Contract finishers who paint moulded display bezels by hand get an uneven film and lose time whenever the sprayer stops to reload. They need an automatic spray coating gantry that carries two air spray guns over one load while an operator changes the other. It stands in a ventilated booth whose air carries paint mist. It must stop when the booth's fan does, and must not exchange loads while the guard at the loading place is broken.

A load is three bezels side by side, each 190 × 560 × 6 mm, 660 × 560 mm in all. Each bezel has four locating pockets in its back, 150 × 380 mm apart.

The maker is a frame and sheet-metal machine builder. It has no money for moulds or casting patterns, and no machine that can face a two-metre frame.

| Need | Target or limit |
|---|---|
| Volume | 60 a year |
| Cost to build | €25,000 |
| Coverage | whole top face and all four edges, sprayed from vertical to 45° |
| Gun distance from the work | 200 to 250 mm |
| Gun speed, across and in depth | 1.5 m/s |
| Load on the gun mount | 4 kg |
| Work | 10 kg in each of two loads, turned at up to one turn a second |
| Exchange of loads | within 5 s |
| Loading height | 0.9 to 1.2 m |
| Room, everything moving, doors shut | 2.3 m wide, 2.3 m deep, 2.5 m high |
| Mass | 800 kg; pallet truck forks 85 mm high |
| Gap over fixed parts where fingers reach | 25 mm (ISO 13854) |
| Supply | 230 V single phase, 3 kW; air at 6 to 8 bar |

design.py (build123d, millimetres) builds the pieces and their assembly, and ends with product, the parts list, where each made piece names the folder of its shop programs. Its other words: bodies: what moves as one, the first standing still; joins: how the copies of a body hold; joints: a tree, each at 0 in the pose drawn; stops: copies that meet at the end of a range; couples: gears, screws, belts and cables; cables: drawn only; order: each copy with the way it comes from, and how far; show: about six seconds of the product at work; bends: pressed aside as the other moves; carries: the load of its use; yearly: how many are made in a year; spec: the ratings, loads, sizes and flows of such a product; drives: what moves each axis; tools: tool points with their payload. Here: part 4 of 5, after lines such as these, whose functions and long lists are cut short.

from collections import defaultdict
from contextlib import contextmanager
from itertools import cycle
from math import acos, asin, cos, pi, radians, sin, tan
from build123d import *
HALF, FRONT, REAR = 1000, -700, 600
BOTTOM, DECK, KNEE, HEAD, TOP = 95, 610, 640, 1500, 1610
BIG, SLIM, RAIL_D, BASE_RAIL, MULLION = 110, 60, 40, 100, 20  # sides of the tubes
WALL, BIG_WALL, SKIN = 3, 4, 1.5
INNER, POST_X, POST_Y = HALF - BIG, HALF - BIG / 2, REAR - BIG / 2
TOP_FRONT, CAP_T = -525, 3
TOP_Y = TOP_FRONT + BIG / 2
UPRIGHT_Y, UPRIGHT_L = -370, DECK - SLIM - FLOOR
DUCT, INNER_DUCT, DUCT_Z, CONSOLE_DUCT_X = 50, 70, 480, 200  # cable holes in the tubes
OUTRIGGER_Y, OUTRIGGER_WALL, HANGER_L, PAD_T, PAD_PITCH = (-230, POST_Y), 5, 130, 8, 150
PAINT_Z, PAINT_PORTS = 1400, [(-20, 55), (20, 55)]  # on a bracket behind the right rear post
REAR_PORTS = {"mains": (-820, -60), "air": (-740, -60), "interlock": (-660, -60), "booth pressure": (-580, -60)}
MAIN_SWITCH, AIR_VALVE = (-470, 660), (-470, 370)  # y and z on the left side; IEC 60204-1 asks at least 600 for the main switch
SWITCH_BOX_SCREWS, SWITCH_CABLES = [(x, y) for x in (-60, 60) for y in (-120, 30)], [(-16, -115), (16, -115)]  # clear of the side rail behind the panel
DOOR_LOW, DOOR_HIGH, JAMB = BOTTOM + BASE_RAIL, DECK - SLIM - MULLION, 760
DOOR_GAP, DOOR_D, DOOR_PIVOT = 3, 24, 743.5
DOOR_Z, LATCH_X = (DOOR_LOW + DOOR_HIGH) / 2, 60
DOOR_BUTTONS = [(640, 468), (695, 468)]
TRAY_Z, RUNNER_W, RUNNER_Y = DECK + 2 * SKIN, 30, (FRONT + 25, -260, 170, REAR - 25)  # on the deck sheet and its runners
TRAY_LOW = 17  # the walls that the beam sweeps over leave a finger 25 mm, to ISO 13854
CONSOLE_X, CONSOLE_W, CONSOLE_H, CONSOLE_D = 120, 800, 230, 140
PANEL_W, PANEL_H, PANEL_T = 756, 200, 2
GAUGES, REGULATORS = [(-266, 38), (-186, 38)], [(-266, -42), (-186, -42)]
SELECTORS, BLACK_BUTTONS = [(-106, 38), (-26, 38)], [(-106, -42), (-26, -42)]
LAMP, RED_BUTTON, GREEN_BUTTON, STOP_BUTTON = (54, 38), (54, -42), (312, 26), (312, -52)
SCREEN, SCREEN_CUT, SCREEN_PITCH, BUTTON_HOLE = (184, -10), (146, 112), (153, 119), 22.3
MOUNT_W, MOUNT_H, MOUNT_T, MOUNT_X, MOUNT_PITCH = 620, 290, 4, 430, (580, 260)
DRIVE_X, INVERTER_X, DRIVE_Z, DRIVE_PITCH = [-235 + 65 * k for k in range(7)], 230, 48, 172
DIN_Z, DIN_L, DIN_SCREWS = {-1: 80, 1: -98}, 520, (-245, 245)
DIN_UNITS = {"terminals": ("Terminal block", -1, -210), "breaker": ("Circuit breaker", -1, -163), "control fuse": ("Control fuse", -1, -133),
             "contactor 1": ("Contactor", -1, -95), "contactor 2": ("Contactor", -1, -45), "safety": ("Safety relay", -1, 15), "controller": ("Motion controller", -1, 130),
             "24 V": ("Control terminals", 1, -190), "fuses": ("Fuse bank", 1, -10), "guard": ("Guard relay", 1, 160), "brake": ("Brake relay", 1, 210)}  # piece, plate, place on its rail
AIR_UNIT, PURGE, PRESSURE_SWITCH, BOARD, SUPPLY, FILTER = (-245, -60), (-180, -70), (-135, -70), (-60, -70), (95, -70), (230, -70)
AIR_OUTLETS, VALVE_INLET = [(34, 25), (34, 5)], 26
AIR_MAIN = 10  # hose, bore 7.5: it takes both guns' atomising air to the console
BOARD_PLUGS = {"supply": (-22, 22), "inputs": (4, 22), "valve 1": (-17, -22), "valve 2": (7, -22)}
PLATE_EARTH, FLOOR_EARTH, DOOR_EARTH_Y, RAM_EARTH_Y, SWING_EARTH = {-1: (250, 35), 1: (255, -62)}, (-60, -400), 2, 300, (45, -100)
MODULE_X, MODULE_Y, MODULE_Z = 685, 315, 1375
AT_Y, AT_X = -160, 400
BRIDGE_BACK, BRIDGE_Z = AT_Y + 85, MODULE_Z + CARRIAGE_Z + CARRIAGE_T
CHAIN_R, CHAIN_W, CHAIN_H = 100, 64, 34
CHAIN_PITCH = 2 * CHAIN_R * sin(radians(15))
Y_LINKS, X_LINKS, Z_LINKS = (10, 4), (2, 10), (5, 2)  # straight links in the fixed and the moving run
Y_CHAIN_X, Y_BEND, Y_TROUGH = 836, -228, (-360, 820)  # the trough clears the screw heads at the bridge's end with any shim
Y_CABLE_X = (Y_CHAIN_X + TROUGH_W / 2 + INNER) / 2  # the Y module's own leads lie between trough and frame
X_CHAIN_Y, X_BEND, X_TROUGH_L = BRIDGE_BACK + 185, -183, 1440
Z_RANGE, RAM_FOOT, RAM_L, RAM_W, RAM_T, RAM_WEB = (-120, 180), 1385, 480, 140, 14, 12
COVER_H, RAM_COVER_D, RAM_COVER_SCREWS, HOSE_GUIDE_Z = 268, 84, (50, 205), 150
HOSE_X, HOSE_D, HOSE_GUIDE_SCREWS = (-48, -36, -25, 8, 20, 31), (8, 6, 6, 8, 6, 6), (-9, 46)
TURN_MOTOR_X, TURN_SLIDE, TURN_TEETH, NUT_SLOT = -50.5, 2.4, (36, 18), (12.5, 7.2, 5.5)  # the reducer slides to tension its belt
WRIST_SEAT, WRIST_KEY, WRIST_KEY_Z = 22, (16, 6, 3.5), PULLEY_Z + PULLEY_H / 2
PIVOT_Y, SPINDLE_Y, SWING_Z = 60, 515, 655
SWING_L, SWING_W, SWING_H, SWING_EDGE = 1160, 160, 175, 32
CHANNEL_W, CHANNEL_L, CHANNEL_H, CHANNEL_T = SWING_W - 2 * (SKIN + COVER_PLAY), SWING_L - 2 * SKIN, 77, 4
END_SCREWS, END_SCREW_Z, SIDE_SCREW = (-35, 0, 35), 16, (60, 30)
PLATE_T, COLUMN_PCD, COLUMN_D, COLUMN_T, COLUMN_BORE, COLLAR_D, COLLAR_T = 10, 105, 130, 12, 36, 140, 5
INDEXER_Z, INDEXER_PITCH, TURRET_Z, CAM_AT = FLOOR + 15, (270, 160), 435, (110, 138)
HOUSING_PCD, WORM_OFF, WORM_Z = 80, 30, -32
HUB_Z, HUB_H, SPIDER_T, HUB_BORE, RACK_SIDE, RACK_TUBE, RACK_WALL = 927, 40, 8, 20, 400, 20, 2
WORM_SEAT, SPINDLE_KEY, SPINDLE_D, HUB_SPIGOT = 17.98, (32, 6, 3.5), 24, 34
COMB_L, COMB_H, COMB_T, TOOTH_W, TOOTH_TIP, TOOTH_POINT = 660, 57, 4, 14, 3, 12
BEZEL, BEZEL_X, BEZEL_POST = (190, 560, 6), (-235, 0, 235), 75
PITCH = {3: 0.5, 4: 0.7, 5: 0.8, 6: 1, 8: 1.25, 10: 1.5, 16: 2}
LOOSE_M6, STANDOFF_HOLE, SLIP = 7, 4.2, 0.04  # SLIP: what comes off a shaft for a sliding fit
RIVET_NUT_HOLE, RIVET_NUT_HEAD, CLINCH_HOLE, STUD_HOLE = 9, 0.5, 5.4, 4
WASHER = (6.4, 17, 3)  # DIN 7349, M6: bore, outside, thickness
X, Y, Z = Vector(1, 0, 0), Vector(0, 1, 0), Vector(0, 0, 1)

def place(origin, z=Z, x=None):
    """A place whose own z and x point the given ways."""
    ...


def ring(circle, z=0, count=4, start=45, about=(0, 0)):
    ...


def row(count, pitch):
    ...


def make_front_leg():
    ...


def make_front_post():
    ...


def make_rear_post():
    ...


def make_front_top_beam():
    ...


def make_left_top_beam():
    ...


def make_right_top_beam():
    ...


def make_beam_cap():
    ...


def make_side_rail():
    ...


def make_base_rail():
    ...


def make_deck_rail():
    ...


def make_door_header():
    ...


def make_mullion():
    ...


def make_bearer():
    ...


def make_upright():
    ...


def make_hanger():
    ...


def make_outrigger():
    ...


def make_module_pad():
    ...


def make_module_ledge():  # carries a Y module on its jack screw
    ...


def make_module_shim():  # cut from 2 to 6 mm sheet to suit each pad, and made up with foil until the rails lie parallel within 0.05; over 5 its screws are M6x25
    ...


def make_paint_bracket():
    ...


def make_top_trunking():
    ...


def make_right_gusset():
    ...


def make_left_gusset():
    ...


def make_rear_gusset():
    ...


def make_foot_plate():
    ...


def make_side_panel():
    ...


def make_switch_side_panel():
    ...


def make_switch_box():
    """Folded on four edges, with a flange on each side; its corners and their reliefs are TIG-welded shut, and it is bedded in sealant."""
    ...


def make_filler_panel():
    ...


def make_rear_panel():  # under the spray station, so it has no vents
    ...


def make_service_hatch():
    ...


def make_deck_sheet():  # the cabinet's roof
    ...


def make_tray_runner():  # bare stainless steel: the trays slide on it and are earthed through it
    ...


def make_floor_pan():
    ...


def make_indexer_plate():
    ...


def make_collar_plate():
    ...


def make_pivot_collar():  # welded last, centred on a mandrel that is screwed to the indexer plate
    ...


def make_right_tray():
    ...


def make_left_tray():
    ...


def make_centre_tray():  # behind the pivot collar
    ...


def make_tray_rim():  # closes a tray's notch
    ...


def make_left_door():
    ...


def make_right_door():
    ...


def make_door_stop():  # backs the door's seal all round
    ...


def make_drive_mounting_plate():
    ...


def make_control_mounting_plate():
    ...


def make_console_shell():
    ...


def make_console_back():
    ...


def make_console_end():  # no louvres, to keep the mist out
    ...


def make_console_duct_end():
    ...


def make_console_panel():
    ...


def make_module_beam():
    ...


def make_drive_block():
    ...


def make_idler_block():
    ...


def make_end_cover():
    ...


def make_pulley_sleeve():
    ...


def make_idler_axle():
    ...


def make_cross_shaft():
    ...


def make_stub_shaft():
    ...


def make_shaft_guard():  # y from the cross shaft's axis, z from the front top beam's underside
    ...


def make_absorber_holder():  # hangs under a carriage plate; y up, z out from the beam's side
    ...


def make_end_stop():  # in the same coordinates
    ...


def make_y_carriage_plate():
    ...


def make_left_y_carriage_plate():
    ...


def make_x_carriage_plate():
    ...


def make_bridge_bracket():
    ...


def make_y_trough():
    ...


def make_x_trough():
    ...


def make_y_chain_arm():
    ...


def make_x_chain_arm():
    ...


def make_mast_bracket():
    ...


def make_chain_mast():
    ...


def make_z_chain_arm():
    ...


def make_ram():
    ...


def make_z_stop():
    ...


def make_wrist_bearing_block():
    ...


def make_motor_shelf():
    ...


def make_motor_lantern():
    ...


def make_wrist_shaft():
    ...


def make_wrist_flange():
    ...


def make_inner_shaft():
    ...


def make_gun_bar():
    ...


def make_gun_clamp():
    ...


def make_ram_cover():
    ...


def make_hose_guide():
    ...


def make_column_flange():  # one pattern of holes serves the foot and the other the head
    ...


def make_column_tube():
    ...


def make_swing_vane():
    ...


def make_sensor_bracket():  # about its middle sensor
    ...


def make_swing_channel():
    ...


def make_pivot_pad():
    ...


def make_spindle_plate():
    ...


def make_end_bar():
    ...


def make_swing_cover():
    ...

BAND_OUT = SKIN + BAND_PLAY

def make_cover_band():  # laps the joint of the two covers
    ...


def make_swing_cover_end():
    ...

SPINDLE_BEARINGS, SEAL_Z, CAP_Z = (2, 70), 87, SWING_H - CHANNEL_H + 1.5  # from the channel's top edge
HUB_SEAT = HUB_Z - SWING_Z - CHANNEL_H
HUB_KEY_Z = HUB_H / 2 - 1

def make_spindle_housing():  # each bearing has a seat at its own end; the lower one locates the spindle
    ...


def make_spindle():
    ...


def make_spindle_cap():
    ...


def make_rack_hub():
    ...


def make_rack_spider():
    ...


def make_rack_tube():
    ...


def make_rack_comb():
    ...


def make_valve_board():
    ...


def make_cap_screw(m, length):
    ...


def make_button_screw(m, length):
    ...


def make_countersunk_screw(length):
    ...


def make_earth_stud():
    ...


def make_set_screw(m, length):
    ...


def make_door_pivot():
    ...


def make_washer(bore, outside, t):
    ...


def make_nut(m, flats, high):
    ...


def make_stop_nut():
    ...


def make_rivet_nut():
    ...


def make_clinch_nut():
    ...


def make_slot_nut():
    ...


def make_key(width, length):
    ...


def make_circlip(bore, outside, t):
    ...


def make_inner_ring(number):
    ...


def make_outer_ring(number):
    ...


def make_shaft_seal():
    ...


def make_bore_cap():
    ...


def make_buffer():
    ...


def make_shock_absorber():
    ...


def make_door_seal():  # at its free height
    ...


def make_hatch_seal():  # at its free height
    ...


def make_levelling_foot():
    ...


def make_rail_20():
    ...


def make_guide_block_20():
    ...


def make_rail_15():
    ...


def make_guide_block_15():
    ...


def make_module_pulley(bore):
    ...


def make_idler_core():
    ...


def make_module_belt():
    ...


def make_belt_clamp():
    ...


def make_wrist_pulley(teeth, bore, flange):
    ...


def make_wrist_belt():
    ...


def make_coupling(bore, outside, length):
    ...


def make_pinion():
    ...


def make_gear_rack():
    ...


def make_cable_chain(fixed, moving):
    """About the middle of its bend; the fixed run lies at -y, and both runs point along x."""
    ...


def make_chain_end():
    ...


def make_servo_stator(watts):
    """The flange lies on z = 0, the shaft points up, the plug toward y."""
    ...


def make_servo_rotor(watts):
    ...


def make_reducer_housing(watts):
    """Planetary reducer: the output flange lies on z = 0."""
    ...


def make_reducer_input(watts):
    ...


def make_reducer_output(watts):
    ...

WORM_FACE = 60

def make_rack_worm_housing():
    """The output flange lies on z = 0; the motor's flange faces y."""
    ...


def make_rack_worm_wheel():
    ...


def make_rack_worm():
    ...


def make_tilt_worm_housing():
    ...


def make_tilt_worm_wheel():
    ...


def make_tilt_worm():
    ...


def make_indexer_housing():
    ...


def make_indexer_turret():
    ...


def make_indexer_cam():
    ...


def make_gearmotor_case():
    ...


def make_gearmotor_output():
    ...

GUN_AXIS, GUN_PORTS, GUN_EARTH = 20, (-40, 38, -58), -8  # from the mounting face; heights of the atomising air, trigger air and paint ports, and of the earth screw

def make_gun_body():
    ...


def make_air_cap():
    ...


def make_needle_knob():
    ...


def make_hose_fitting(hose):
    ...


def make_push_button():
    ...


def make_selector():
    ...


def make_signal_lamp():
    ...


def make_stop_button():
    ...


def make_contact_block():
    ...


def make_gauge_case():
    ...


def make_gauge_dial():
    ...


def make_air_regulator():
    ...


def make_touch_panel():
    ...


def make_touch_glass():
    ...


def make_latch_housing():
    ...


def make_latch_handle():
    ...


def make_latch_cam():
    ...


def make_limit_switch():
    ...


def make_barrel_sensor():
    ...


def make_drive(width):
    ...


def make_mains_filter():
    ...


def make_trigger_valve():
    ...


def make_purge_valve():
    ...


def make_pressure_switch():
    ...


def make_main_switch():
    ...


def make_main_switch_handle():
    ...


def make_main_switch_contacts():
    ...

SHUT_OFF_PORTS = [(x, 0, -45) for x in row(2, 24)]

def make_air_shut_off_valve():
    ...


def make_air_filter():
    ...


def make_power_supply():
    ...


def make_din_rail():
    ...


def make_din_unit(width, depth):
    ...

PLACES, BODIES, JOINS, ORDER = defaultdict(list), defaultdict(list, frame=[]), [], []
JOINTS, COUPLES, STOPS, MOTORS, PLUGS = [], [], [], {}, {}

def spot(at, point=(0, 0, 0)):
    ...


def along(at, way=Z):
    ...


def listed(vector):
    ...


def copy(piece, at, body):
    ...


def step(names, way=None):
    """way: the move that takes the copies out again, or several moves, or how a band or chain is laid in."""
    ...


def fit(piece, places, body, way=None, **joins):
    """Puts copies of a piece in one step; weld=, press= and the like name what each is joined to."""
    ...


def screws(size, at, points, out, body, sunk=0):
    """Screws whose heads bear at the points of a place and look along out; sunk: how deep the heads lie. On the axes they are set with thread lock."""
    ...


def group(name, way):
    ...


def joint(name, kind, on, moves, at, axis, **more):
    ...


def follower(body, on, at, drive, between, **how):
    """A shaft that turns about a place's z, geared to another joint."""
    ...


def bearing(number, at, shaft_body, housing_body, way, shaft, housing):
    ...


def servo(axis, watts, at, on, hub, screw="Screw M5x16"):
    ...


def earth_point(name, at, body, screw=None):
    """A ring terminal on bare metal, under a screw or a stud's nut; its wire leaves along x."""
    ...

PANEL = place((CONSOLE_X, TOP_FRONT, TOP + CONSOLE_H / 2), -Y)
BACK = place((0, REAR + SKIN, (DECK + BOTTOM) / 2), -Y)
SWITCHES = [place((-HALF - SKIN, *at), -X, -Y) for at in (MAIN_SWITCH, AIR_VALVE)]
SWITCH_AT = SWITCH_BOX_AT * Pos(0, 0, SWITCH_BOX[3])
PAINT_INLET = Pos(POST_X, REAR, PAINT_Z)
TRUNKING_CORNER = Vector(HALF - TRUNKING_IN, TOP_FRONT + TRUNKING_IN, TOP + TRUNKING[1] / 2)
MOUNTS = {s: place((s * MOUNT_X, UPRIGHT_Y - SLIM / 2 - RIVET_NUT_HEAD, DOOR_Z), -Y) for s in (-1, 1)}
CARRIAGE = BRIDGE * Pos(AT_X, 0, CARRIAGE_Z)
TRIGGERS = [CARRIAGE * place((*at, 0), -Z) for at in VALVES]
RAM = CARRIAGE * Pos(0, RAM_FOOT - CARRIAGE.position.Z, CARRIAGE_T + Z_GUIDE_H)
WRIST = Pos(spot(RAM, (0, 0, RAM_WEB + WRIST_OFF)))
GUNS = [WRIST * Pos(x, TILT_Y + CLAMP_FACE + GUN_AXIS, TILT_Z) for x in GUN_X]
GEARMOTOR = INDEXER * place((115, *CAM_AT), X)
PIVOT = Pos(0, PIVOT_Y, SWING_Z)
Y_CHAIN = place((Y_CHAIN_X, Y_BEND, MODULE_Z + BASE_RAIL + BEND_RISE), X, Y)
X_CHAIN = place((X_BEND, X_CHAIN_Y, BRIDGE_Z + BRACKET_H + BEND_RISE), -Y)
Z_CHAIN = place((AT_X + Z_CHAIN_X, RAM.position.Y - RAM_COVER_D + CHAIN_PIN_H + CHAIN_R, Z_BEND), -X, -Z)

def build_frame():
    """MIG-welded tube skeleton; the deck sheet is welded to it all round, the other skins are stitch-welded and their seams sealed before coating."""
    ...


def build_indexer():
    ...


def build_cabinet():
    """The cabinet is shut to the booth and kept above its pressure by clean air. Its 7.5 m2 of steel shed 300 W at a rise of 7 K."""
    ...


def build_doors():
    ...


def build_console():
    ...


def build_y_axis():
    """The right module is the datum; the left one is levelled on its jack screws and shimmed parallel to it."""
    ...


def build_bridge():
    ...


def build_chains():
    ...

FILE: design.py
def build_swing_beam():
    beam, halves = "swing beam", {"rear rack": PIVOT, "front rack": PIVOT * Rot(0, 0, 180)}
    runners = [f"Tray runner-{k + 1}" for k in range(len(RUNNER_Y))]
    with group("swing weldment", Z * 30):
        channel = fit("Swing channel", PIVOT, beam)
        fit("Pivot pad", PIVOT * Pos(0, 0, CHANNEL_T), beam, Z * 100, weld=channel)
        fit("End bar", [half * place((0, CHANNEL_L / 2, END_SCREW_Z), -Y) for half in halves.values()], beam, Z * 100, weld=channel)
        fit("Spindle plate", [half * Pos(0, SPINDLE_Y, CHANNEL_H) for half in halves.values()], beam, Z * 30, weld=channel)
    screws("Screw M8x25", PIVOT, ring(COLUMN_PCD, CHANNEL_T + PLATE_T, 6, 30), Z, beam)
    earth_point(beam, PIVOT * place((*SWING_EARTH, CHANNEL_T + PLATE_T), Z, Y), beam, "Button screw M4x8")
    fit("Cable grip", PIVOT * Pos(0, 0, 3), beam, Z * 100, press=["Column flange-2"])
    for rack, half in halves.items():
        at = half * Pos(0, SPINDLE_Y, CHANNEL_H) * Rot(0, 0, 180)
        motor = at * place((WORM_OFF, WORM_FACE, WORM_Z), -Y, Z)
        with group(f"{rack} drive", [along(at, Y) * 130, Z * 100]):
            parts = step([copy("Rack worm housing", at, beam), copy("Rack worm", motor, f"{rack} rotor"), copy("Rack worm wheel", at, rack)])
            servo(rack, 200, motor, beam, parts[1])
        lower, upper = (at * Pos(0, 0, z) for z in SPINDLE_BEARINGS)
        key = lambda seat, z: at * place((seat / 2 - SPINDLE_KEY[2], 0, z), X, Z)
        with group(f"{rack} cartridge", Z * 170):  # pressed together on the bench, never through the balls
            housing = fit("Spindle housing", at, beam)
            with group(f"{rack} spindle", Z * -260):  # by the lower bearing's outer ring
                spindle = fit("Spindle", at, rack)
                bearing(6205, lower, rack, beam, Z * -90, *spindle, *housing)
                fit("Circlip 25", lower * Pos(0, 0, -1.25), rack, Z * -90, snap=spindle)
            fit("Circlip 52", lower * Pos(0, 0, -2.05), beam, Z * -90, snap=housing)
            bearing(6205, upper, rack, beam, Z * 190, *spindle, *housing)  # by both rings at once
            fit("Shaft seal", at * Pos(0, 0, SEAL_Z), beam, Z * 170, press=housing)
            fit("Key 6x32", key(WORM_SEAT, WORM_Z), rack, along(at, X) * 15)
        screws("Screw M6x30", at, ring(HOUSING_PCD, PLATE_T + 11), Z, beam, SEAL_Z)
        end = half * place((0, CHANNEL_L / 2, 0), Y, -X)
        with group(f"{rack} cover", Z * 200):
            cover = fit("Swing cover", half, beam)
            fit("Swing cover end", end, beam, along(end) * 20, weld=cover)  # TIG
        screws("Button screw M5x8", end, [(x, END_SCREW_Z, SKIN) for x in END_SCREWS], Z, beam)
        fit("Spindle cap", at * Pos(0, 0, CAP_Z), rack, Z * 150)
        screws("Set screw M5x10", at, [(SPINDLE_D / 2 + 10, 0, CAP_Z + 6)], X, rack)
        fit("Key 6x32", key(HUB_BORE - SLIP, HUB_SEAT + HUB_KEY_Z), rack, along(at, X) * 15)
        deck, reach = at * Pos(0, 0, HUB_SEAT + HUB_H + SPIDER_T), (RACK_SIDE - RACK_TUBE) / 2
        with group(f"{rack} frame", Z * 60):
            hub = fit("Rack hub", at * Pos(0, 0, HUB_SEAT), rack)
            spider = fit("Rack spider", deck * Pos(0, 0, -SPIDER_T), rack, Z * 20, weld=hub)
            sides = [fit("Rack tube", deck * Rot(0, 0, a) * place((-reach, -reach, RACK_TUBE / 2), X), rack, Z * 40, weld=spider) for a in (0, 180, 90, 270)]
            JOINS.extend([*a, *b, "weld"] for a in sides[:2] for b in sides[2:])
            combs = [fit("Rack comb", deck * Rot(0, 0, a) * place((0, COMB_T / 2 - reach, RACK_TUBE), -Y), rack, Z * 20, weld=side)[0] for a, side in zip((0, 180), sides)]
        screws("Set screw M6x8", at, [((HUB_BORE - SLIP) / 2 + SPINDLE_KEY[1] - SPINDLE_KEY[2] + 8, 0, HUB_SEAT + HUB_KEY_Z)], X, rack)
        fit("Display bezel", [deck * Pos(x, 0, RACK_TUBE + COMB_H) for x in BEZEL_X], rack, Z * 20, rests=combs)
        joint(rack, "hinge", beam, rack, at.position, Z)
        follower(f"{rack} rotor", beam, motor, rack, parts[1:], ratio=30, unit=True)
    fit("Cover band", PIVOT, beam, [Z * 180, X * 500])
    for s in (-1, 1):
        screws("Button screw M4x10", PIVOT, [(s * (SWING_W / 2 + BAND_OUT), y, SIDE_SCREW[1]) for y in row(2, 2 * SIDE_SCREW[0])], X * s, beam)
    fit("Centre tray", Pos(0, 0, TRAY_Z), "frame", [X * 170, Y * -1400], rests=runners[2:])
    for s, piece in ((-1, "Left tray"), (1, "Right tray")):
        with group(piece.lower(), Y * -1400):
            tray = fit(piece, Pos(s * 0.5, 0, TRAY_Z), "frame", rests=runners)
            fit("Tray rim", place((s * 0.5, PIVOT_Y, TRAY_Z + TRAY_LOW * (s < 0)), Z * s, X * s), "frame", Z * 40, weld=tray)  # TIG


for build in (build_frame, build_indexer, build_cabinet, build_doors, build_swing_beam, build_y_axis, build_bridge, build_chains, build_console):
    build()


# ---------------------------------------------------------------- cables and hoses, mostly
def point(body, at, way):
    return [body, listed(Vector(at)), listed(Vector(way).normalized())]


def backward(points):
    return [[body, at, [-v for v in way]] for body, at, way in points[::-1]]


def run(body, corners, lane=(0, 0), side=None, r=50):
    """Points along straight lines with round corners; lane: how far beside and above the line this cable lies in its bundle."""
    line = []
    for corner in map(Vector, corners):
        if len(line) > 1 and (line[-1] - line[-2]).cross(corner - line[-1]).length < 0.01:  # no corner: the line runs straight on
            line.pop()
        line.append(corner)
    legs = [b - a for a, b in zip(line, line[1:])]
    way = legs[0].normalized()
    shift = side * lane[0] + way.cross(side) * lane[1] if side else Vector()
    points = [point(body, line[0] + shift, way)]
    for k in range(1, len(legs)):
        onward = legs[k].normalized()
        angle = way.get_angle(onward)
        back = min(r * tan(radians(angle / 2)), legs[k - 1].length * (0.95 if k == 1 else 0.49), legs[k].length * (0.95 if k == len(legs) - 1 else 0.49))
        points.append(point(body, line[k] - way * back + shift, way))
        shift, way = shift.rotate(Axis((0, 0, 0), way.cross(onward)), angle), onward
        points.append(point(body, line[k] + way * back + shift, way))
    return points + [point(body, line[-1] + shift, way)]


def through_chain(at, links, fixed, bend, moving, lane):
    r = CHAIN_R + lane[1]
    arc = [point(bend, spot(at, (-r * sin(a), -r * cos(a), lane[0])), along(at, (-cos(a), sin(a), 0))) for a in (radians(45 * k) for k in range(5))]
    return [point(fixed, spot(at, (links[0] * CHAIN_PITCH, -r, lane[0])), -along(at, X)), *arc, point(moving, spot(at, (links[1] * CHAIN_PITCH, r, lane[0])), along(at, X))]


def terminal(side, x, y, z):
    return spot(MOUNTS[side], (x, y, MOUNT_T + z))


def wire_up():
    cables, layers = [], cycle(range(110, 200, 6))
    duct = iter(sorted(((8.5 * (i + j / 2), 8.5 * j * sin(pi / 3)) for i in range(-2, 3) for j in range(-2, 3) if abs(i + j) < 3), key=lambda p: -abs(p[1])))
    beam_z, lanes = HEAD + BIG / 2, (-21, -13.5, -6, 6, 13.5, 21)
    y_end, x_end = spot(Y_CHAIN, (Y_LINKS[1] * CHAIN_PITCH, CHAIN_R, 0)), spot(X_CHAIN, (X_LINKS[1] * CHAIN_PITCH, CHAIN_R, 0))
    driver = dict(zip(("front rack", "rear rack", "tilt", "turn", "z", "x", "y"), (terminal(1, x, DRIVE_Z + 78, 100) for x in DRIVE_X)))
    din = lambda name, y=-33, x=0, z=57: terminal(DIN_UNITS[name][1], DIN_UNITS[name][2] + x, DIN_Z[DIN_UNITS[name][1]] + y, z)
    inputs = iter(din("controller", 42, x, 40) for x in row(12, 12))
    stop_inputs = iter(din("safety", 42, x, 40) for x in row(4, 10))
    board = lambda name: terminal(-1, BOARD[0] + BOARD_PLUGS[name][0] + 2, BOARD[1] + BOARD_PLUGS[name][1], 12.5 - MOUNT_T)
    outlet = lambda k: terminal(-1, AIR_UNIT[0] + AIR_OUTLETS[k][0], AIR_UNIT[1] + AIR_OUTLETS[k][1], 51)
    plug = lambda name: Vector(PLUGS[name][1])

    def lay(d, colour, *parts):
        cables.append({"d": d, "finish": f"{colour} plastic", "through": sum(parts, [])})

    def over_plate(start, *onward):
        """From a unit's top, or from the face of one in the lower row, over its mounting plate and on to the rear."""
        rise = Vector(start.X, MOUNTS[1].position.Y - (180 if start.X > 0 else 105), start.Z) if start.Z < DOOR_Z else start
        return run("frame", [start, *[rise] * (rise is not start), (rise.X, rise.Y, DOOR_HIGH), (start.X, UPRIGHT_Y + 80, DOOR_HIGH), *onward], r=35)

    def up_post(start, *onward):
        """Across the cabinet and up the right rear post."""
        rising = run("frame", [(INNER - 60, POST_Y, DUCT_Z), (POST_X, POST_Y, DUCT_Z), (POST_X, POST_Y, beam_z), *onward], next(duct), Y, 45)
        x, y, z = rising[0][1]
        return (over_plate(start, (start.X, 300, z), (start.X, y, z), (x - 40, y, z)) if isinstance(start, Vector) else start) + rising

    def to_bridge(start, lane):
        leaving = start if isinstance(start, tuple) else up_post(start, (Y_CHAIN_X, POST_Y, beam_z), (Y_CHAIN_X, POST_Y - 60, beam_z))
        return [*leaving] + through_chain(Y_CHAIN, Y_LINKS, "frame", "y chain", "bridge", lane)

    def to_carriage(start, lane):
        low = X_CHAIN.position.Z - CHAIN_R
        return (to_bridge(start, lane) + run("bridge", [y_end, (y_end.X, X_CHAIN_Y, y_end.Z), (700, X_CHAIN_Y, y_end.Z), (580, X_CHAIN_Y, low), (200, X_CHAIN_Y, low)], (lane[0], -lane[1]), X)[1:]
                + through_chain(X_CHAIN, X_LINKS, "bridge", "x chain", "carriage", (-lane[0], -lane[1])))

    def to_ram(start, lane):
        x, dip = Z_CHAIN.position.X, x_end.Z - 122
        corners = [x_end, (x, x_end.Y, x_end.Z), (x, 10, x_end.Z), (x, 10, dip), (x, BRIDGE_BACK, dip), (x, BRIDGE_BACK, dip + 60)]
        return to_carriage(start, lane) + run("carriage", corners, (lane[0], -lane[1]), Y)[1:] + through_chain(Z_CHAIN, Z_LINKS, "carriage", "z chain", "ram", (-lane[0], -lane[1]))

    along_beams = [(POST_X, TOP_Y, beam_z), (CONSOLE_DUCT_X, TOP_Y, beam_z), (CONSOLE_DUCT_X, TOP_Y, TOP + 12)]

    def in_console(at, depth):
        """From the console's duct to the back of a control."""
        end = spot(PANEL, (*at, PANEL_T - depth))
        y, s = TOP_FRONT + CONSOLE_D - 25, 1 if end.X > CONSOLE_DUCT_X else -1
        if abs(end.X - CONSOLE_DUCT_X) < 120:
            return [point("frame", (CONSOLE_DUCT_X, TOP_Y + 26, TOP + 36), (0, 1, 0.1)), point("frame", ((CONSOLE_DUCT_X + end.X) / 2, y, (TOP + 36 + end.Z) / 2), (0.7 * s, 0, 1)), point("frame", end, -Y)]
        return [point("frame", (CONSOLE_DUCT_X + s * 50, y, TOP + 70), (s, 0, 0.4)), point("frame", (end.X - s * 35, y, end.Z), X * s), point("frame", end, -Y)]

    def jumper(d, colour, a, b, out=-Y, stand=45):
        """Between two terminals that face the same way."""
        far = max(a.dot(out), b.dot(out)) + stand
        lay(d, colour, run("frame", [a, a + out * (far - a.dot(out)), b + out * (far - b.dot(out)), b], r=30))

    def across_plate(d, colour, a, b):
        """Along the free lane between the two rows of units, so that each unit comes out forward."""
        if a.X > 0 or (a.Z > DOOR_Z) == (b.Z > DOOR_Z) and b.X < 0:
            return jumper(d, colour, a, b)
        y, z = MOUNTS[-1].position.Y - next(layers) - 50 * (b.X > 0), DOOR_Z + 3
        lay(d, colour, run("frame", [a, (a.X, y, a.Z), (a.X, y, z), *([(b.X, y, z)] if abs(b.Z - z) > 30 else []), (b.X, y, b.Z), b], r=25))

    # motors and limit sensors
    p = plug("y")
    beside = [(INNER - 50, POST_Y, beam_z)]
    lay(7, "orange", up_post(driver["y"], *beside), [point("frame", (Y_CHAIN_X - 30, POST_Y - 60, beam_z - 10), -Y), point("frame", (Y_CABLE_X, 390, beam_z - 30), -Y)],
        run("frame", [(Y_CABLE_X, 300, 1484), (Y_CABLE_X, OUTRIGGER_Y[0] - 50, 1484), (Y_CABLE_X, p.Y + 40, p.Z), (p.X - 4, p.Y, p.Z)], r=25))
    for k, name in enumerate(("y limit 1", "y limit 2")):
        p, y, low = plug(name), POST_Y + 110 + 6 * k, MODULE_Z - 14
        tail = p - Vector(PLUGS[name][2]) * 15
        lay(3.5, "grey", up_post(next(inputs), *beside),
            run("frame", [(Y_CHAIN_X, POST_Y + 35, beam_z - 10), (Y_CABLE_X, y, beam_z - 30), (Y_CABLE_X, y, low), (MODULE_X, y, low), (MODULE_X, tail.Y, low), (p.X, tail.Y, low), tail, p], r=14))
    p = plug("x")
    lay(7, "orange", to_bridge(driver["x"], (lanes[0], 5)), [point("bridge", (p.X + 35, y_end.Y + 65, p.Z - 12), -X), PLUGS["x"]])
    for k, name in enumerate(("x limit 1", "x limit 2")):
        p, y = plug(name), BRIDGE_BACK + 12 + 5 * k
        tail = p - Vector(PLUGS[name][2]) * 13
        lay(3.5, "grey", to_bridge(next(inputs), (lanes[1], 3 + 4 * k)),
            run("bridge", [(Y_CHAIN_X - 30, y_end.Y + 75, y_end.Z), (750, y_end.Y + 75, y_end.Z), (750, y_end.Y + 75, p.Z), (750, y, p.Z), (tail.X, y, p.Z), tail, p], r=12))
    p = plug("z")
    lay(7, "orange", to_carriage(driver["z"], (lanes[5], 5)), [point("carriage", (p.X + 45, p.Y + 60, p.Z + 100), -Z), PLUGS["z"]])
    p = plug("z home")
    lay(3.5, "grey", to_carriage(next(inputs), (lanes[4], 3)),
        run("carriage", [(p.X + 50, X_CHAIN_Y, x_end.Z), (p.X + 85, X_CHAIN_Y, x_end.Z), (p.X + 85, p.Y, x_end.Z - 60), (p.X + 85, p.Y, p.Z - 18), (p.X, p.Y, p.Z - 18), p], r=14))
    for name, lane in (("turn", lanes[2]), ("tilt", lanes[3])):
        lay(7, "orange", to_ram(driver[name], (lane, 5)), [point("ram", plug(name) - Vector(PLUGS[name][2]) * 30 + Z * 36, -Z), PLUGS[name]])
    for name, s in (("front rack", -1), ("rear rack", 1)):
        p, x, low = plug(name), 6 * s, INDEXER_Z + 12
        lay(7, "orange", over_plate(driver[name], (x, UPRIGHT_Y + 170, 400), (x, UPRIGHT_Y + 170, low), (x, PIVOT_Y, low), (x, PIVOT_Y, low + 50)),
            run("swing beam", [(x, PIVOT_Y, SWING_Z), (x, PIVOT_Y, p.Z), (x, PIVOT_Y + s * 90, p.Z), (p.X + s * 34, PIVOT_Y + s * 220, p.Z), (p.X + s * 34, p.Y, p.Z), p], r=26))
    p = spot(GEARMOTOR, (125, 103, 75))
    lay(8, "black", over_plate(terminal(1, INVERTER_X, DRIVE_Z + 78, 100), (p.X, 0, p.Z + 50), (p.X, p.Y - 80, p.Z), p))
    p += X * 20
    lay(5, "grey", over_plate(din("brake", 33), (p.X, 0, p.Z + 50), (p.X, p.Y - 80, p.Z), p))
    for name in ("station 1", "station 2", "overtravel"):
        p = plug(name)
        y = p.Y + 70 + p.X / 3
        lay(3.5, "grey", over_plate(start := next(stop_inputs if name == "overtravel" else inputs), (start.X, y, DOOR_HIGH), (p.X, y, DOOR_HIGH), (p.X, p.Y, DOOR_HIGH), p))
    p = plug("dwell")
    lay(3.5, "grey", over_plate(start := next(inputs), (start.X, p.Y, DOOR_HIGH), (start.X, p.Y, p.Z), p))
    # trigger valves: one air supply, and a lead to each coil
    def to_valve(start, lane, port):
        y = BRIDGE_BACK + 30
        return to_carriage(start, lane) + run("carriage", [(x_end.X + 30, X_CHAIN_Y + lane[0], x_end.Z), (AT_X + 110, X_CHAIN_Y + lane[0], x_end.Z), (AT_X + 110, y, x_end.Z - 60),
                                                           (AT_X + 110, y, low := CARRIAGE.position.Z + 88), (port.X, y, low), (port.X, y, port.Z), port], r=19)

    inlets = [spot(valve, (0, VALVE_INLET, 51)) for valve in TRIGGERS]
    lay(6, "blue", to_valve(outlet(0), (lanes[1], -5), inlets[0]))
    a, b = (p + Y * 30 for p in inlets)
    lay(6, "blue", run("carriage", [inlets[0], a, a - Z * 44, b - Z * 44, b, inlets[1]], r=20))
    for k, valve in enumerate(TRIGGERS):
        lay(3.5, "grey", to_valve(board(f"valve {k + 1}"), (lanes[4], -3 - 4 * k), spot(valve, (0, -28, 60))))
    # hoses: atomising air, trigger air and paint to each gun
    for k, gun in enumerate(GUNS):
        s, into_chain = 2 * k - 1, [(Y_CHAIN_X, POST_Y - 60, beam_z)]
        regulator, corner, inlet = spot(PANEL, (*REGULATORS[k], PANEL_T - 50)), TRUNKING_CORNER + Z * (0.5 + 4.2 * s), spot(PAINT_INLET, (*PAINT_PORTS[k], 14))
        y = TOP_FRONT + CONSOLE_D - 30
        feed = run("frame", [regulator, (regulator.X, y, regulator.Z), (CONSOLE_X - 90, y, corner.Z), (CONSOLE_X - 20, corner.Y, corner.Z), corner, (corner.X, POST_Y + 20, corner.Z), (Y_CHAIN_X, POST_Y + 20, corner.Z), *into_chain], r=30)
        paint = run("frame", [inlet, (inlet.X, inlet.Y, beam_z + 8 * k), (Y_CHAIN_X, inlet.Y, beam_z + 8 * k), *into_chain], r=30)
        pilot, rising = spot(TRIGGERS[k], (0, 0, 51)), through_chain(Z_CHAIN, Z_LINKS, "carriage", "z chain", "ram", (-lanes[3 * k + 1], 5))
        x, y, z = rising[0][1]
        trigger = run("carriage", [pilot, (pilot.X, y, pilot.Z), (pilot.X, y, z - 85), (x, y, z - 55), (x, y, z - 15)], r=22) + rising
        for n, (way, colour) in enumerate(((to_ram(tuple(feed), (lanes[3 * k], -5)), "#b8524a"), (trigger, "#dfe6e4"), (to_ram(tuple(paint), (lanes[3 * k + 2], -5)), "#e8d9d6"))):
            j = 3 * k + n
            guide, port = RAM.position + Vector(HOSE_X[j], -RAM_COVER_D - 8, HOSE_GUIDE_Z), spot(gun, (0, -GUN_AXIS - 18, GUN_PORTS[n]))
            hanging = [point("ram", (Z_CHAIN.position.X + s * 54 + 9 * (n - 1), guide.Y + 2, 1820), (0, -0.2, -1)), point("ram", guide + Vector(0, -9, 110), -Z), point("ram", guide + Z * 8, -Z), point("ram", guide - Z * 8, -Z),
                       point("ram", (guide.X + (32 if k else 40), guide.Y - (24 if k else 44), RAM_FOOT - 50), -Z)]
            loop = [point("guns", port + Vector(70, -62 if k else -76, -70 if n == 1 else -48), -X), point("guns", port - Y * 12, Y), point("guns", port, Y)]  # slack for the wrist's whole range
            lay(HOSE_D[j], colour, way, hanging, loop)
    # console and door
    lay(AIR_MAIN, "blue", up_post(terminal(-1, AIR_UNIT[0] + 20, AIR_UNIT[1] + 30, 66), *along_beams), in_console((REGULATORS[1][0] + 12, REGULATORS[1][1] - 12), 50))
    back = lambda at, depth, dx=0, dy=0: spot(PANEL, (at[0] + dx, at[1] + dy, PANEL_T - depth))
    jumper(8, "blue", back(REGULATORS[1], 50, -12, -12), back(REGULATORS[0], 50, 12, -12), Y)
    for regulator, gauge in zip(REGULATORS, GAUGES):
        jumper(4, "blue", back(regulator, 50, 0, 14), back(gauge, 42), Y, 25)
    lay(6, "grey", up_post(next(inputs), *along_beams), in_console(SCREEN, 40))
    lay(7, "grey", up_post(next(inputs), *along_beams), in_console(RED_BUTTON, 47))
    lay(6, "yellow", up_post(next(stop_inputs), *along_beams), in_console(STOP_BUTTON, 47))
    lay(4, "yellow", up_post(next(stop_inputs), *along_beams), in_console(BLACK_BUTTONS[0], 47))  # reset
    loom = [RED_BUTTON, BLACK_BUTTONS[1], *SELECTORS, LAMP, GREEN_BUTTON]
    for a, b in zip(loom, loom[1:]):
        jumper(4, "grey", back(a, 45 if a == LAMP else 47, 4), back(b, 45 if b == LAMP else 47, -4), Y, 25)
    for x, z in DOOR_BUTTONS:
        start = next(inputs)
        lay(4, "grey", run("frame", [start, (start.X, start.Y, DOOR_HIGH + 8), (JAMB + 60, start.Y, DOOR_HIGH + 8), (JAMB + 60, FRONT + 130, z)], r=25), [point("right door", (x, FRONT + SKIN + 45, z), -Y)])
    # mains and air in the cabinet
    port = {name: spot(BACK, (*at, 14)) for name, at in REAR_PORTS.items()}
    supply = lambda y: terminal(-1, SUPPLY[0] + 71, SUPPLY[1] + y, 16)
    mains_filter = lambda y: terminal(-1, FILTER[0], FILTER[1] + y, 45)
    a, b, p = *[spot(SWITCH_AT, (x, -33, -SKIN - 31)) for x, _ in SWITCH_CABLES], din("terminals", 42, 0, 40)  # both enter the switch from below
    low = MAIN_SWITCH[1] + SWITCH_CABLES[0][1]
    lay(11, "black", run("frame", [port["mains"] + Y * 90, (port["mains"].X, 100, port["mains"].Z), (port["mains"].X, a.Y + 150, low), (port["mains"].X, a.Y, low), (a.X, a.Y, low), a], r=35))
    lay(11, "black", run("frame", [b, (b.X, b.Y, low), (-880, b.Y, low), (p.X - 120, p.Y, DOOR_HIGH), (p.X, p.Y, DOOR_HIGH), p], r=35))
    a, b, p = *[spot(SWITCHES[1], at) for at in SHUT_OFF_PORTS], terminal(-1, AIR_UNIT[0] - 25, AIR_UNIT[1] + 15, 45)
    lay(8, "blue", run("frame", [port["air"], port["air"] - Y * 300, (-850, a.Y + 200, a.Z), (-850, a.Y, a.Z), a]))
    lay(8, "blue", run("frame", [b, b + X * 80, p - X * 80, p]))
    jumper(6, "blue", outlet(1), terminal(-1, PURGE[0], PURGE[1] - VALVE_INLET, 51), stand=32)
    lay(8, "clear", over_plate(terminal(-1, PRESSURE_SWITCH[0], PRESSURE_SWITCH[1] + 34, 36), port["booth pressure"] - Y * 300, port["booth pressure"]))
    for d, a, b in ((4.5, din("terminals"), din("breaker")), (4.5, din("breaker", 33), mains_filter(30)), (4.5, mains_filter(-30), din("contactor 1")), (4.5, din("contactor 1", 33), din("contactor 2", 33)),
                    (4.5, din("contactor 2"), din("fuses")), (4.5, din("contactor 1", -38), din("control fuse", -38)), (3, din("control fuse", 33), supply(-28))):
        for colour, s in (("brown", -1), ("#3f8fd8", 1)):  # live and neutral
            across_plate(d, colour, a + X * 4 * s, b + X * 4 * s)
    for x, way in zip((*DRIVE_X, INVERTER_X), row(8, 18)):
        jumper(8, "black", din("fuses", 33, way), terminal(1, x - 13, DRIVE_Z - 60, 150))
    # 24 V, stop circuit and data
    data = lambda x, y: terminal(1, x + 11, DRIVE_Z + y, 148)
    torque_off = lambda x, y: data(x, y - 50)
    for a, b in ((supply(-10), din("controller")), (supply(0), din("safety")), (supply(10), din("24 V", -33, -16)), (din("controller", -28), board("inputs")),
                 (din("controller", -33, 55), data(DRIVE_X[0], 20)), (din("24 V", -33, 16), din("guard"))):
        across_plate(4, "blue", a, b)
    for d, a, b in ((4, din("safety", 33, -11), din("contactor 2", 28, 15)), (4, din("safety", 28, -11), din("contactor 1", 28, 15)), (4, din("safety", -28, -11), board("supply")),
                    (4, din("safety", 33, 11), din("controller", 33, -55)), (4, din("safety", -38, -11), terminal(-1, *PRESSURE_SWITCH, 45)), (7, din("safety", -33, 11), din("24 V", 33, -16)),
                    (5, din("24 V", 33, -5), torque_off(DRIVE_X[0], 8)), (4, din("24 V", 33, 16), data(DRIVE_X[4], -14)), (5, din("24 V", -28, 5), din("guard", -28)),
                    (5, din("guard", 33, 5), torque_off(INVERTER_X, 8)), (4, din("guard", -38), din("brake", -38)), (4, data(INVERTER_X, -14), din("brake", -28))):
        across_plate(d, "yellow", a, b)
    for start in (next(stop_inputs), din("guard", 33, -5)):
        lay(3.5, "yellow", over_plate(start, (start.X, 400, DOOR_HIGH), (port["interlock"].X, 400, DOOR_HIGH), (port["interlock"].X, 400, port["interlock"].Z), port["interlock"]))
    for a, b in zip(DRIVE_X, (*DRIVE_X[1:], INVERTER_X)):
        jumper(5, "grey", data(a, 0), data(b, 20))
        if b != INVERTER_X:
            jumper(5, "yellow", torque_off(a, -8), torque_off(b, 8))
    # earth wires, each from the earth terminal; the guns' go on from the ram
    earth = din("terminals", 42, -17, 50)
    for name in ("control plate earth", "drive plate earth"):
        jumper(3.5, "green", din("terminals", 33), plug(name), stand=160)
    p = plug("frame earth")
    lay(3.5, "green", run("frame", [a := din("terminals", -28, -17), a - Y * 70, (a.X, a.Y - 70, p.Z + 4), (p.X - 40, p.Y, p.Z + 4)], r=25), [PLUGS["frame earth"]])
    p, near, far = plug("ram earth"), plug("gun 2 earth"), plug("gun 1 earth")
    lay(3.5, "green", run("ram", [p, p + Vector(6, -30, 0), (p.X + 6, p.Y - 30, RAM_FOOT - 40)], r=20), [point("wrist", spot(WRIST, (30, 30, -140)), -X), point("guns", near + Vector(40, 10, -15), (-1, 0, 1)), PLUGS["gun 2 earth"]])
    lay(3.5, "green", run("guns", [near, near + Y * 20, far + Y * 20, far], r=15))
    for s, name in ((-1, "left door earth"), (1, "right door earth")):
        x = s * (JAMB - 30)
        lay(3.5, "green", run("frame", [earth, (earth.X, earth.Y, DOOR_HIGH + 8), (x, earth.Y, DOOR_HIGH + 8), (x, FRONT + 130, DOOR_Z - 30)], r=25),
            [point(PLUGS[name][0], (x, FRONT + 20, DOOR_Z - 30), -Y), PLUGS[name]])
    lay(3.5, "green", to_ram(earth, (lanes[4], 7)), [point("ram", plug("ram earth") + Vector(10, -25, 130), -Z), PLUGS["ram earth"]])
    y, low = PIVOT_Y - 10, INDEXER_Z + 12
    lay(3.5, "green", over_plate(earth, (0, UPRIGHT_Y + 170, 400), (0, UPRIGHT_Y + 170, low), (0, y, low), (0, y, low + 50)),
        run("swing beam", [(0, y, SWING_Z - 20), (0, y, SWING_Z + 32), (25, y - 40, SWING_Z + 32)], r=20), [PLUGS["swing beam earth"]])
    return cables


def copies(piece, shape):
    return [at * shape for at in PLACES[piece]]


def made(folder, material, finish):
    return {"folder": folder, "material": material, "finish": finish}


def bought(name, material, finish, grams=None, threads=(), **more):
    return {"bought": name, "material": material, "finish": finish, **({"grams": grams} if grams else {}), **({"threads": list(threads)} if threads else {}), **more}


def threads(points, way, m, length, pitch=None, male=False):
    return [{"male": male, "d": m, "pitch": pitch or PITCH[m], "from": listed(Vector(p)), "to": listed(Vector(p) + way * length)} for p in points]


def thread(m, z0, z1, pitch=None, male=False):
    return threads([(0, 0, z0)], Z, m, z1 - z0, pitch, male)


if __name__ == "__main__":
    assembly = Compound(children=[
        *copies("Base rail", make_base_rail()),  # Base rail
        *copies("Front leg", make_front_leg()),  # Front leg
        *copies("Front post", make_front_post()),  # Front post
        *copies("Rear post", make_rear_post()),  # Rear post
        *copies("Front top beam", make_front_top_beam()),  # Front top beam
        *copies("Left top beam", make_left_top_beam()),  # Left top beam
        *copies("Right top beam", make_right_top_beam()),  # Right top beam
        *copies("Beam cap", make_beam_cap()),  # Beam cap
        *copies("Side rail", make_side_rail()),  # Side rail
        *copies("Deck rail", make_deck_rail()),  # Deck rail
        *copies("Door header", make_door_header()),  # Door header
        *copies("Door stop", make_door_stop()),  # Door stop
        *copies("Mullion", make_mullion()),  # Mullion
        *copies("Bearer", make_bearer()),  # Bearer
        *copies("Upright", make_upright()),  # Upright
        *copies("Hanger", make_hanger()),  # Hanger
        *copies("Outrigger", make_outrigger()),  # Outrigger
        *copies("Module pad", make_module_pad()),  # Module pad
        *copies("Module ledge", make_module_ledge()),  # Module ledge
        *copies("Module shim", make_module_shim()),  # Module shim
        *copies("Paint bracket", make_paint_bracket()),  # Paint bracket
        *copies("Top trunking", make_top_trunking()),  # Top trunking
        *copies("Rear gusset", make_rear_gusset()),  # Rear gusset
        *copies("Foot plate", make_foot_plate()),  # Foot plate
        *copies("Indexer plate", make_indexer_plate()),  # Indexer plate
        *copies("Collar plate", make_collar_plate()),  # Collar plate
        *copies("Pivot collar", make_pivot_collar()),  # Pivot collar
        *copies("Bridge bracket", make_bridge_bracket()),  # Bridge bracket
        *copies("Y chain arm", make_y_chain_arm()),  # Y chain arm
        *copies("X chain arm", make_x_chain_arm()),  # X chain arm
        *copies("Column flange", make_column_flange()),  # Column flange
        *copies("Column tube", make_column_tube()),  # Column tube
        *copies("Left gusset", make_left_gusset()),  # Left gusset
        *copies("Right gusset", make_right_gusset()),  # Right gusset
        *copies("Side panel", make_side_panel()),  # Side panel
        *copies("Filler panel", make_filler_panel()),  # Filler panel
        *copies("Rear panel", make_rear_panel()),  # Rear panel
        *copies("Service hatch", make_service_hatch()),  # Service hatch
        *copies("Switch side panel", make_switch_side_panel()),  # Switch side panel
        *copies("Switch box", make_switch_box()),  # Switch box
        *copies("Deck sheet", make_deck_sheet()),  # Deck sheet
        *copies("Floor pan", make_floor_pan()),  # Floor pan
        *copies("Left door", make_left_door()),  # Left door
        *copies("Right door", make_right_door()),  # Right door
        *copies("Console shell", make_console_shell()),  # Console shell
        *copies("Console back", make_console_back()),  # Console back
        *copies("Console end", make_console_end()),  # Console end
        *copies("Console duct end", make_console_duct_end()),  # Console duct end
        *copies("Console panel", make_console_panel()),  # Console panel
        *copies("Shaft guard", make_shaft_guard()),  # Shaft guard
        *copies("Mast bracket", make_mast_bracket()),  # Mast bracket
        *copies("Chain mast", make_chain_mast()),  # Chain mast
        *copies("Left tray", make_left_tray()),  # Left tray
        *copies("Right tray", make_right_tray()),  # Right tray
        *copies("Tray rim", make_tray_rim()),  # Tray rim
        *copies("Centre tray", make_centre_tray()),  # Centre tray
        *copies("Tray runner", make_tray_runner()),  # Tray runner
        *copies("Gun bar", make_gun_bar()),  # Gun bar
        *copies("Drive mounting plate", make_drive_mounting_plate()),  # Drive mounting plate
        *copies("Control mounting plate", make_control_mounting_plate()),  # Control mounting plate
        *copies("Module beam", make_module_beam()),  # Module beam
        *copies("Y trough", make_y_trough()),  # Y trough
        *copies("X trough", make_x_trough()),  # X trough
        *copies("Drive block", make_drive_block()),  # Drive block
        *copies("Idler block", make_idler_block()),  # Idler block
        *copies("End cover", make_end_cover()),  # End cover
        *copies("Y carriage plate", make_y_carriage_plate()),  # Y carriage plate
        *copies("Left Y carriage plate", make_left_y_carriage_plate()),  # Left Y carriage plate
        *copies("X carriage plate", make_x_carriage_plate()),  # X carriage plate

        *copies("Ram", make_ram()),  # Ram
        *copies("Z stop", make_z_stop()),  # Z stop
        *copies("End stop", make_end_stop()),  # End stop
        *copies("Absorber holder", make_absorber_holder()),  # Absorber holder
        *copies("Wrist bearing block", make_wrist_bearing_block()),  # Wrist bearing block
        *copies("Motor shelf", make_motor_shelf()),  # Motor shelf
        *copies("Motor lantern", make_motor_lantern()),  # Motor lantern
        *copies("Gun clamp", make_gun_clamp()),  # Gun clamp
        *copies("Spindle housing", make_spindle_housing()),  # Spindle housing
        *copies("Spindle cap", make_spindle_cap()),  # Spindle cap
        *copies("Pulley sleeve", make_pulley_sleeve()),  # Pulley sleeve
        *copies("Idler axle", make_idler_axle()),  # Idler axle
        *copies("Cross shaft", make_cross_shaft()),  # Cross shaft
        *copies("Stub shaft", make_stub_shaft()),  # Stub shaft
        *copies("Inner shaft", make_inner_shaft()),  # Inner shaft
        *copies("Spindle", make_spindle()),  # Spindle
        *copies("Wrist shaft", make_wrist_shaft()),  # Wrist shaft
        *copies("Wrist flange", make_wrist_flange()),  # Wrist flange
        *copies("Ram cover", make_ram_cover()),  # Ram cover
        *copies("Z chain arm", make_z_chain_arm()),  # Z chain arm
        *copies("Hose guide", make_hose_guide()),  # Hose guide
        *copies("Swing channel", make_swing_channel()),  # Swing channel
        *copies("Pivot pad", make_pivot_pad()),  # Pivot pad
        *copies("Spindle plate", make_spindle_plate()),  # Spindle plate
        *copies("End bar", make_end_bar()),  # End bar
        *copies("Rack hub", make_rack_hub()),  # Rack hub
        *copies("Rack spider", make_rack_spider()),  # Rack spider
        *copies("Rack tube", make_rack_tube()),  # Rack tube
        *copies("Rack comb", make_rack_comb()),  # Rack comb
        *copies("Swing cover", make_swing_cover()),  # Swing cover
        *copies("Swing cover end", make_swing_cover_end()),  # Swing cover end
        *copies("Cover band", make_cover_band()),  # Cover band
        *copies("Swing vane", make_swing_vane()),  # Swing vane
        *copies("Sensor bracket", make_sensor_bracket()),  # Sensor bracket
        *copies("Valve board", make_valve_board()),  # Valve board
        *copies("Screw M3x6", make_cap_screw(3, 6)),  # Screw M3x6
        *copies("Screw M3x8", make_cap_screw(3, 8)),  # Screw M3x8
        *copies("Screw M4x16", make_cap_screw(4, 16)),  # Screw M4x16
        *copies("Screw M4x20", make_cap_screw(4, 20)),  # Screw M4x20
        *copies("Screw M4x50", make_cap_screw(4, 50)),  # Screw M4x50
        *copies("Screw M5x10", make_cap_screw(5, 10)),  # Screw M5x10
        *copies("Screw M5x12", make_cap_screw(5, 12)),  # Screw M5x12
        *copies("Screw M5x16", make_cap_screw(5, 16)),  # Screw M5x16
        *copies("Screw M5x25", make_cap_screw(5, 25)),  # Screw M5x25
        *copies("Screw M5x40", make_cap_screw(5, 40)),  # Screw M5x40
        *copies("Screw M6x12", make_cap_screw(6, 12)),  # Screw M6x12
        *copies("Screw M6x14", make_cap_screw(6, 14)),  # Screw M6x14
        *copies("Screw M6x16", make_cap_screw(6, 16)),  # Screw M6x16
        *copies("Screw M6x20", make_cap_screw(6, 20)),  # Screw M6x20
        *copies("Screw M6x22", make_cap_screw(6, 22)),  # Screw M6x22
        *copies("Screw M6x25", make_cap_screw(6, 25)),  # Screw M6x25
        *copies("Screw M6x30", make_cap_screw(6, 30)),  # Screw M6x30
        *copies("Screw M6x80", make_cap_screw(6, 80)),  # Screw M6x80
        *copies("Screw M8x30", make_cap_screw(8, 30)),  # Screw M8x30
        *copies("Screw M8x25", make_cap_screw(8, 25)),  # Screw M8x25
        *copies("Screw M10x30", make_cap_screw(10, 30)),  # Screw M10x30
        *copies("Button screw M4x6", make_button_screw(4, 6)),  # Button screw M4x6
        *copies("Button screw M4x8", make_button_screw(4, 8)),  # Button screw M4x8
        *copies("Button screw M4x10", make_button_screw(4, 10)),  # Button screw M4x10
        *copies("Button screw M5x8", make_button_screw(5, 8)),  # Button screw M5x8
        *copies("Set screw M4x6", make_set_screw(4, 6)),  # Set screw M4x6
        *copies("Set screw M5x10", make_set_screw(5, 10)),  # Set screw M5x10
        *copies("Set screw M6x8", make_set_screw(6, 8)),  # Set screw M6x8
        *copies("Set screw M6x12", make_set_screw(6, 12)),  # Set screw M6x12
        *copies("Nut M16", make_nut(16, 24, 14.8)),  # Nut M16
        *copies("Stop nut M4", make_stop_nut()),  # Stop nut M4
        *copies("Countersunk screw M4x8", make_countersunk_screw(8)),  # Countersunk screw M4x8
        *copies("Countersunk screw M4x12", make_countersunk_screw(12)),  # Countersunk screw M4x12
        *copies("Earth stud", make_earth_stud()),  # Earth stud
        *copies("Rivet nut M6", make_rivet_nut()),  # Rivet nut M6
        *copies("Clinch nut M4", make_clinch_nut()),  # Clinch nut M4
        *copies("Standoff M3", make_washer(3, 4.2, 10)),  # Standoff M3
        *copies("Lock nut M12", make_nut(12, 17, 4)),  # Lock nut M12
        *copies("Lock nut M14", make_nut(14, 19, 4)),  # Lock nut M14
        *copies("Lock nut M20", make_nut(20, 24, 4)),  # Lock nut M20
        *copies("Lock nut M22", make_nut(22, 27, 4)),  # Lock nut M22
        *copies("Slot nut M6", make_slot_nut()),  # Slot nut M6
        *copies("Washer M6", make_washer(*WASHER)),  # Washer M6
        *copies("Door pivot", make_door_pivot()),  # Door pivot
        *copies("Door washer", make_washer(8.4, 16, DOOR_GAP - RIVET_NUT_HEAD)),  # Door washer
        *copies("Key 5x25", make_key(5, 25)),  # Key 5x25
        *copies("Key 6x16", make_key(6, 16)),  # Key 6x16
        *copies("Key 6x32", make_key(6, 32)),  # Key 6x32
        *copies("Circlip 14", make_circlip(13.4, 18, 1)),  # Circlip 14
        *copies("Circlip 25", make_circlip(23.9, 30, 1.2)),  # Circlip 25
        *copies("Circlip 47", make_circlip(41, 49.5, 1.75)),  # Circlip 47
        *copies("Circlip 52", make_circlip(46, 55, 2)),  # Circlip 52
        *copies("Bearing 6005 inner ring", make_inner_ring(6005)),  # Bearing 6005 inner ring
        *copies("Bearing 6005 outer ring", make_outer_ring(6005)),  # Bearing 6005 outer ring
        *copies("Bearing 6205 inner ring", make_inner_ring(6205)),  # Bearing 6205 inner ring
        *copies("Bearing 6205 outer ring", make_outer_ring(6205)),  # Bearing 6205 outer ring
        *copies("Shaft seal", make_shaft_seal()),  # Shaft seal
        *copies("Bore cap", make_bore_cap()),  # Bore cap
        *copies("Rubber buffer", make_buffer()),  # Rubber buffer
        *copies("Shock absorber", make_shock_absorber()),  # Shock absorber
        *copies("Absorber nut", make_nut(20, 26, 7)),  # Absorber nut
        *copies("Door seal", make_door_seal()),  # Door seal
        *copies("Hatch seal", make_hatch_seal()),  # Hatch seal
        *copies("Collar seal", make_washer(COLUMN_D - 0.8, COLLAR_D - 2 * WALL, 6)),  # Collar seal
        *copies("Levelling foot", make_levelling_foot()),  # Levelling foot
        *copies("Rail 20", make_rail_20()),  # Rail 20
        *copies("Guide block 20", make_guide_block_20()),  # Guide block 20
        *copies("Rail 15", make_rail_15()),  # Rail 15
        *copies("Guide block 15", make_guide_block_15()),  # Guide block 15
        *copies("Drive pulley", make_module_pulley(28)),  # Drive pulley
        *copies("Idler pulley", make_module_pulley(17.1)),  # Idler pulley
        *copies("Idler core", make_idler_core()),  # Idler core
        *copies("Module belt", make_module_belt()),  # Module belt
        *copies("Belt clamp", make_belt_clamp()),  # Belt clamp
        *copies("Turn pulley", make_wrist_pulley(TURN_TEETH[0], WRIST_SEAT, 1.5)),  # Turn pulley
        *copies("Turn motor pulley", make_wrist_pulley(TURN_TEETH[1], 10, 0)),  # Turn motor pulley
        *copies("Turn belt", make_wrist_belt()),  # Turn belt
        *copies("Shaft coupling", make_coupling(16, 34, 56)),  # Shaft coupling
        *copies("Motor coupling", make_coupling(8, 20, 28)),  # Motor coupling
        *copies("Pinion", make_pinion()),  # Pinion
        *copies("Gear rack", make_gear_rack()),  # Gear rack
        *copies("Servo 100 W stator", make_servo_stator(100)),  # Servo 100 W stator
        *copies("Servo 100 W rotor", make_servo_rotor(100)),  # Servo 100 W rotor
        *copies("Servo 200 W stator", make_servo_stator(200)),  # Servo 200 W stator
        *copies("Servo 200 W rotor", make_servo_rotor(200)),  # Servo 200 W rotor
        *copies("Servo 400 W stator", make_servo_stator(400)),  # Servo 400 W stator
        *copies("Servo 400 W rotor", make_servo_rotor(400)),  # Servo 400 W rotor
        *copies("Servo 750 W stator", make_servo_stator(750)),  # Servo 750 W stator
        *copies("Servo 750 W rotor", make_servo_rotor(750)),  # Servo 750 W rotor
        *copies("Reducer 100 W housing", make_reducer_housing(100)),  # Reducer 100 W housing
        *copies("Reducer 100 W input", make_reducer_input(100)),  # Reducer 100 W input
        *copies("Reducer 100 W output", make_reducer_output(100)),  # Reducer 100 W output
        *copies("Reducer 400 W housing", make_reducer_housing(400)),  # Reducer 400 W housing
        *copies("Reducer 400 W input", make_reducer_input(400)),  # Reducer 400 W input
        *copies("Reducer 400 W output", make_reducer_output(400)),  # Reducer 400 W output
        *copies("Reducer 750 W housing", make_reducer_housing(750)),  # Reducer 750 W housing
        *copies("Reducer 750 W input", make_reducer_input(750)),  # Reducer 750 W input
        *copies("Reducer 750 W output", make_reducer_output(750)),  # Reducer 750 W output
        *copies("Rack worm housing", make_rack_worm_housing()),  # Rack worm housing
        *copies("Rack worm wheel", make_rack_worm_wheel()),  # Rack worm wheel
        *copies("Rack worm", make_rack_worm()),  # Rack worm
        *copies("Tilt worm housing", make_tilt_worm_housing()),  # Tilt worm housing
        *copies("Tilt worm wheel", make_tilt_worm_wheel()),  # Tilt worm wheel
        *copies("Tilt worm", make_tilt_worm()),  # Tilt worm
        *copies("Indexer housing", make_indexer_housing()),  # Indexer housing
        *copies("Indexer turret", make_indexer_turret()),  # Indexer turret
        *copies("Indexer cam", make_indexer_cam()),  # Indexer cam
        *copies("Gear motor case", make_gearmotor_case()),  # Gear motor case
        *copies("Gear motor output", make_gearmotor_output()),  # Gear motor output
        *copies("Y cable chain", make_cable_chain(*Y_LINKS)),  # Y cable chain
        *copies("X cable chain", make_cable_chain(*X_LINKS)),  # X cable chain
        *copies("Z cable chain", make_cable_chain(*Z_LINKS)),  # Z cable chain
        *copies("Chain end", make_chain_end()),  # Chain end
        *copies("Spray gun", make_gun_body()),  # Spray gun
        *copies("Air cap", make_air_cap()),  # Air cap
        *copies("Needle knob", make_needle_knob()),  # Needle knob
        *copies("Hose fitting 6", make_hose_fitting(6)),  # Hose fitting 6
        *copies("Hose fitting 8", make_hose_fitting(8)),  # Hose fitting 8
        *copies("Black button", make_push_button()),  # Black button
        *copies("Red button", make_push_button()),  # Red button
        *copies("Green button", make_push_button()),  # Green button
        *copies("Selector switch", make_selector()),  # Selector switch
        *copies("Emergency stop button", make_stop_button()),  # Emergency stop button
        *copies("Signal lamp", make_signal_lamp()),  # Signal lamp
        *copies("Button contacts", make_contact_block()),  # Button contacts
        *copies("Selector contacts", make_contact_block()),  # Selector contacts
        *copies("Emergency stop contacts", make_contact_block()),  # Emergency stop contacts
        *copies("Gauge case", make_gauge_case()),  # Gauge case
        *copies("Gauge dial", make_gauge_dial()),  # Gauge dial
        *copies("Gauge ring", make_washer(63, 72, 6)),  # Gauge ring
        *copies("Air regulator", make_air_regulator()),  # Air regulator
        *copies("Regulator nut", make_nut(33, 39, 5)),  # Regulator nut
        *copies("Touch panel", make_touch_panel()),  # Touch panel
        *copies("Touch glass", make_touch_glass()),  # Touch glass
        *copies("Latch housing", make_latch_housing()),  # Latch housing
        *copies("Latch handle", make_latch_handle()),  # Latch handle
        *copies("Latch cam", make_latch_cam()),  # Latch cam
        *copies("Limit sensor", make_limit_switch()),  # Limit sensor
        *copies("Home sensor", make_limit_switch()),  # Home sensor
        *copies("Swing sensor", make_barrel_sensor()),  # Swing sensor
        *copies("Overtravel sensor", make_barrel_sensor()),  # Overtravel sensor
        *copies("Servo driver", make_drive(52)),  # Servo driver
        *copies("Inverter", make_drive(68)),  # Inverter
        *copies("Mains filter", make_mains_filter()),  # Mains filter
        *copies("Trigger valve", make_trigger_valve()),  # Trigger valve
        *copies("Air filter regulator", make_air_filter()),  # Air filter regulator
        *copies("Air shut-off valve", make_air_shut_off_valve()),  # Air shut-off valve
        *copies("Purge valve", make_purge_valve()),  # Purge valve
        *copies("Pressure switch", make_pressure_switch()),  # Pressure switch
        *copies("Main switch", make_main_switch()),  # Main switch
        *copies("Main switch handle", make_main_switch_handle()),  # Main switch handle
        *copies("Main switch contacts", make_main_switch_contacts()),  # Main switch contacts
        *copies("Power supply", make_power_supply()),  # Power supply
        *copies("Mounting rail", make_din_rail()),  # Mounting rail
        *copies("Earth lug", make_washer(4.3, 12, 1)),  # Earth lug
        *copies("Terminal block", make_din_unit(50, 75)),  # Terminal block
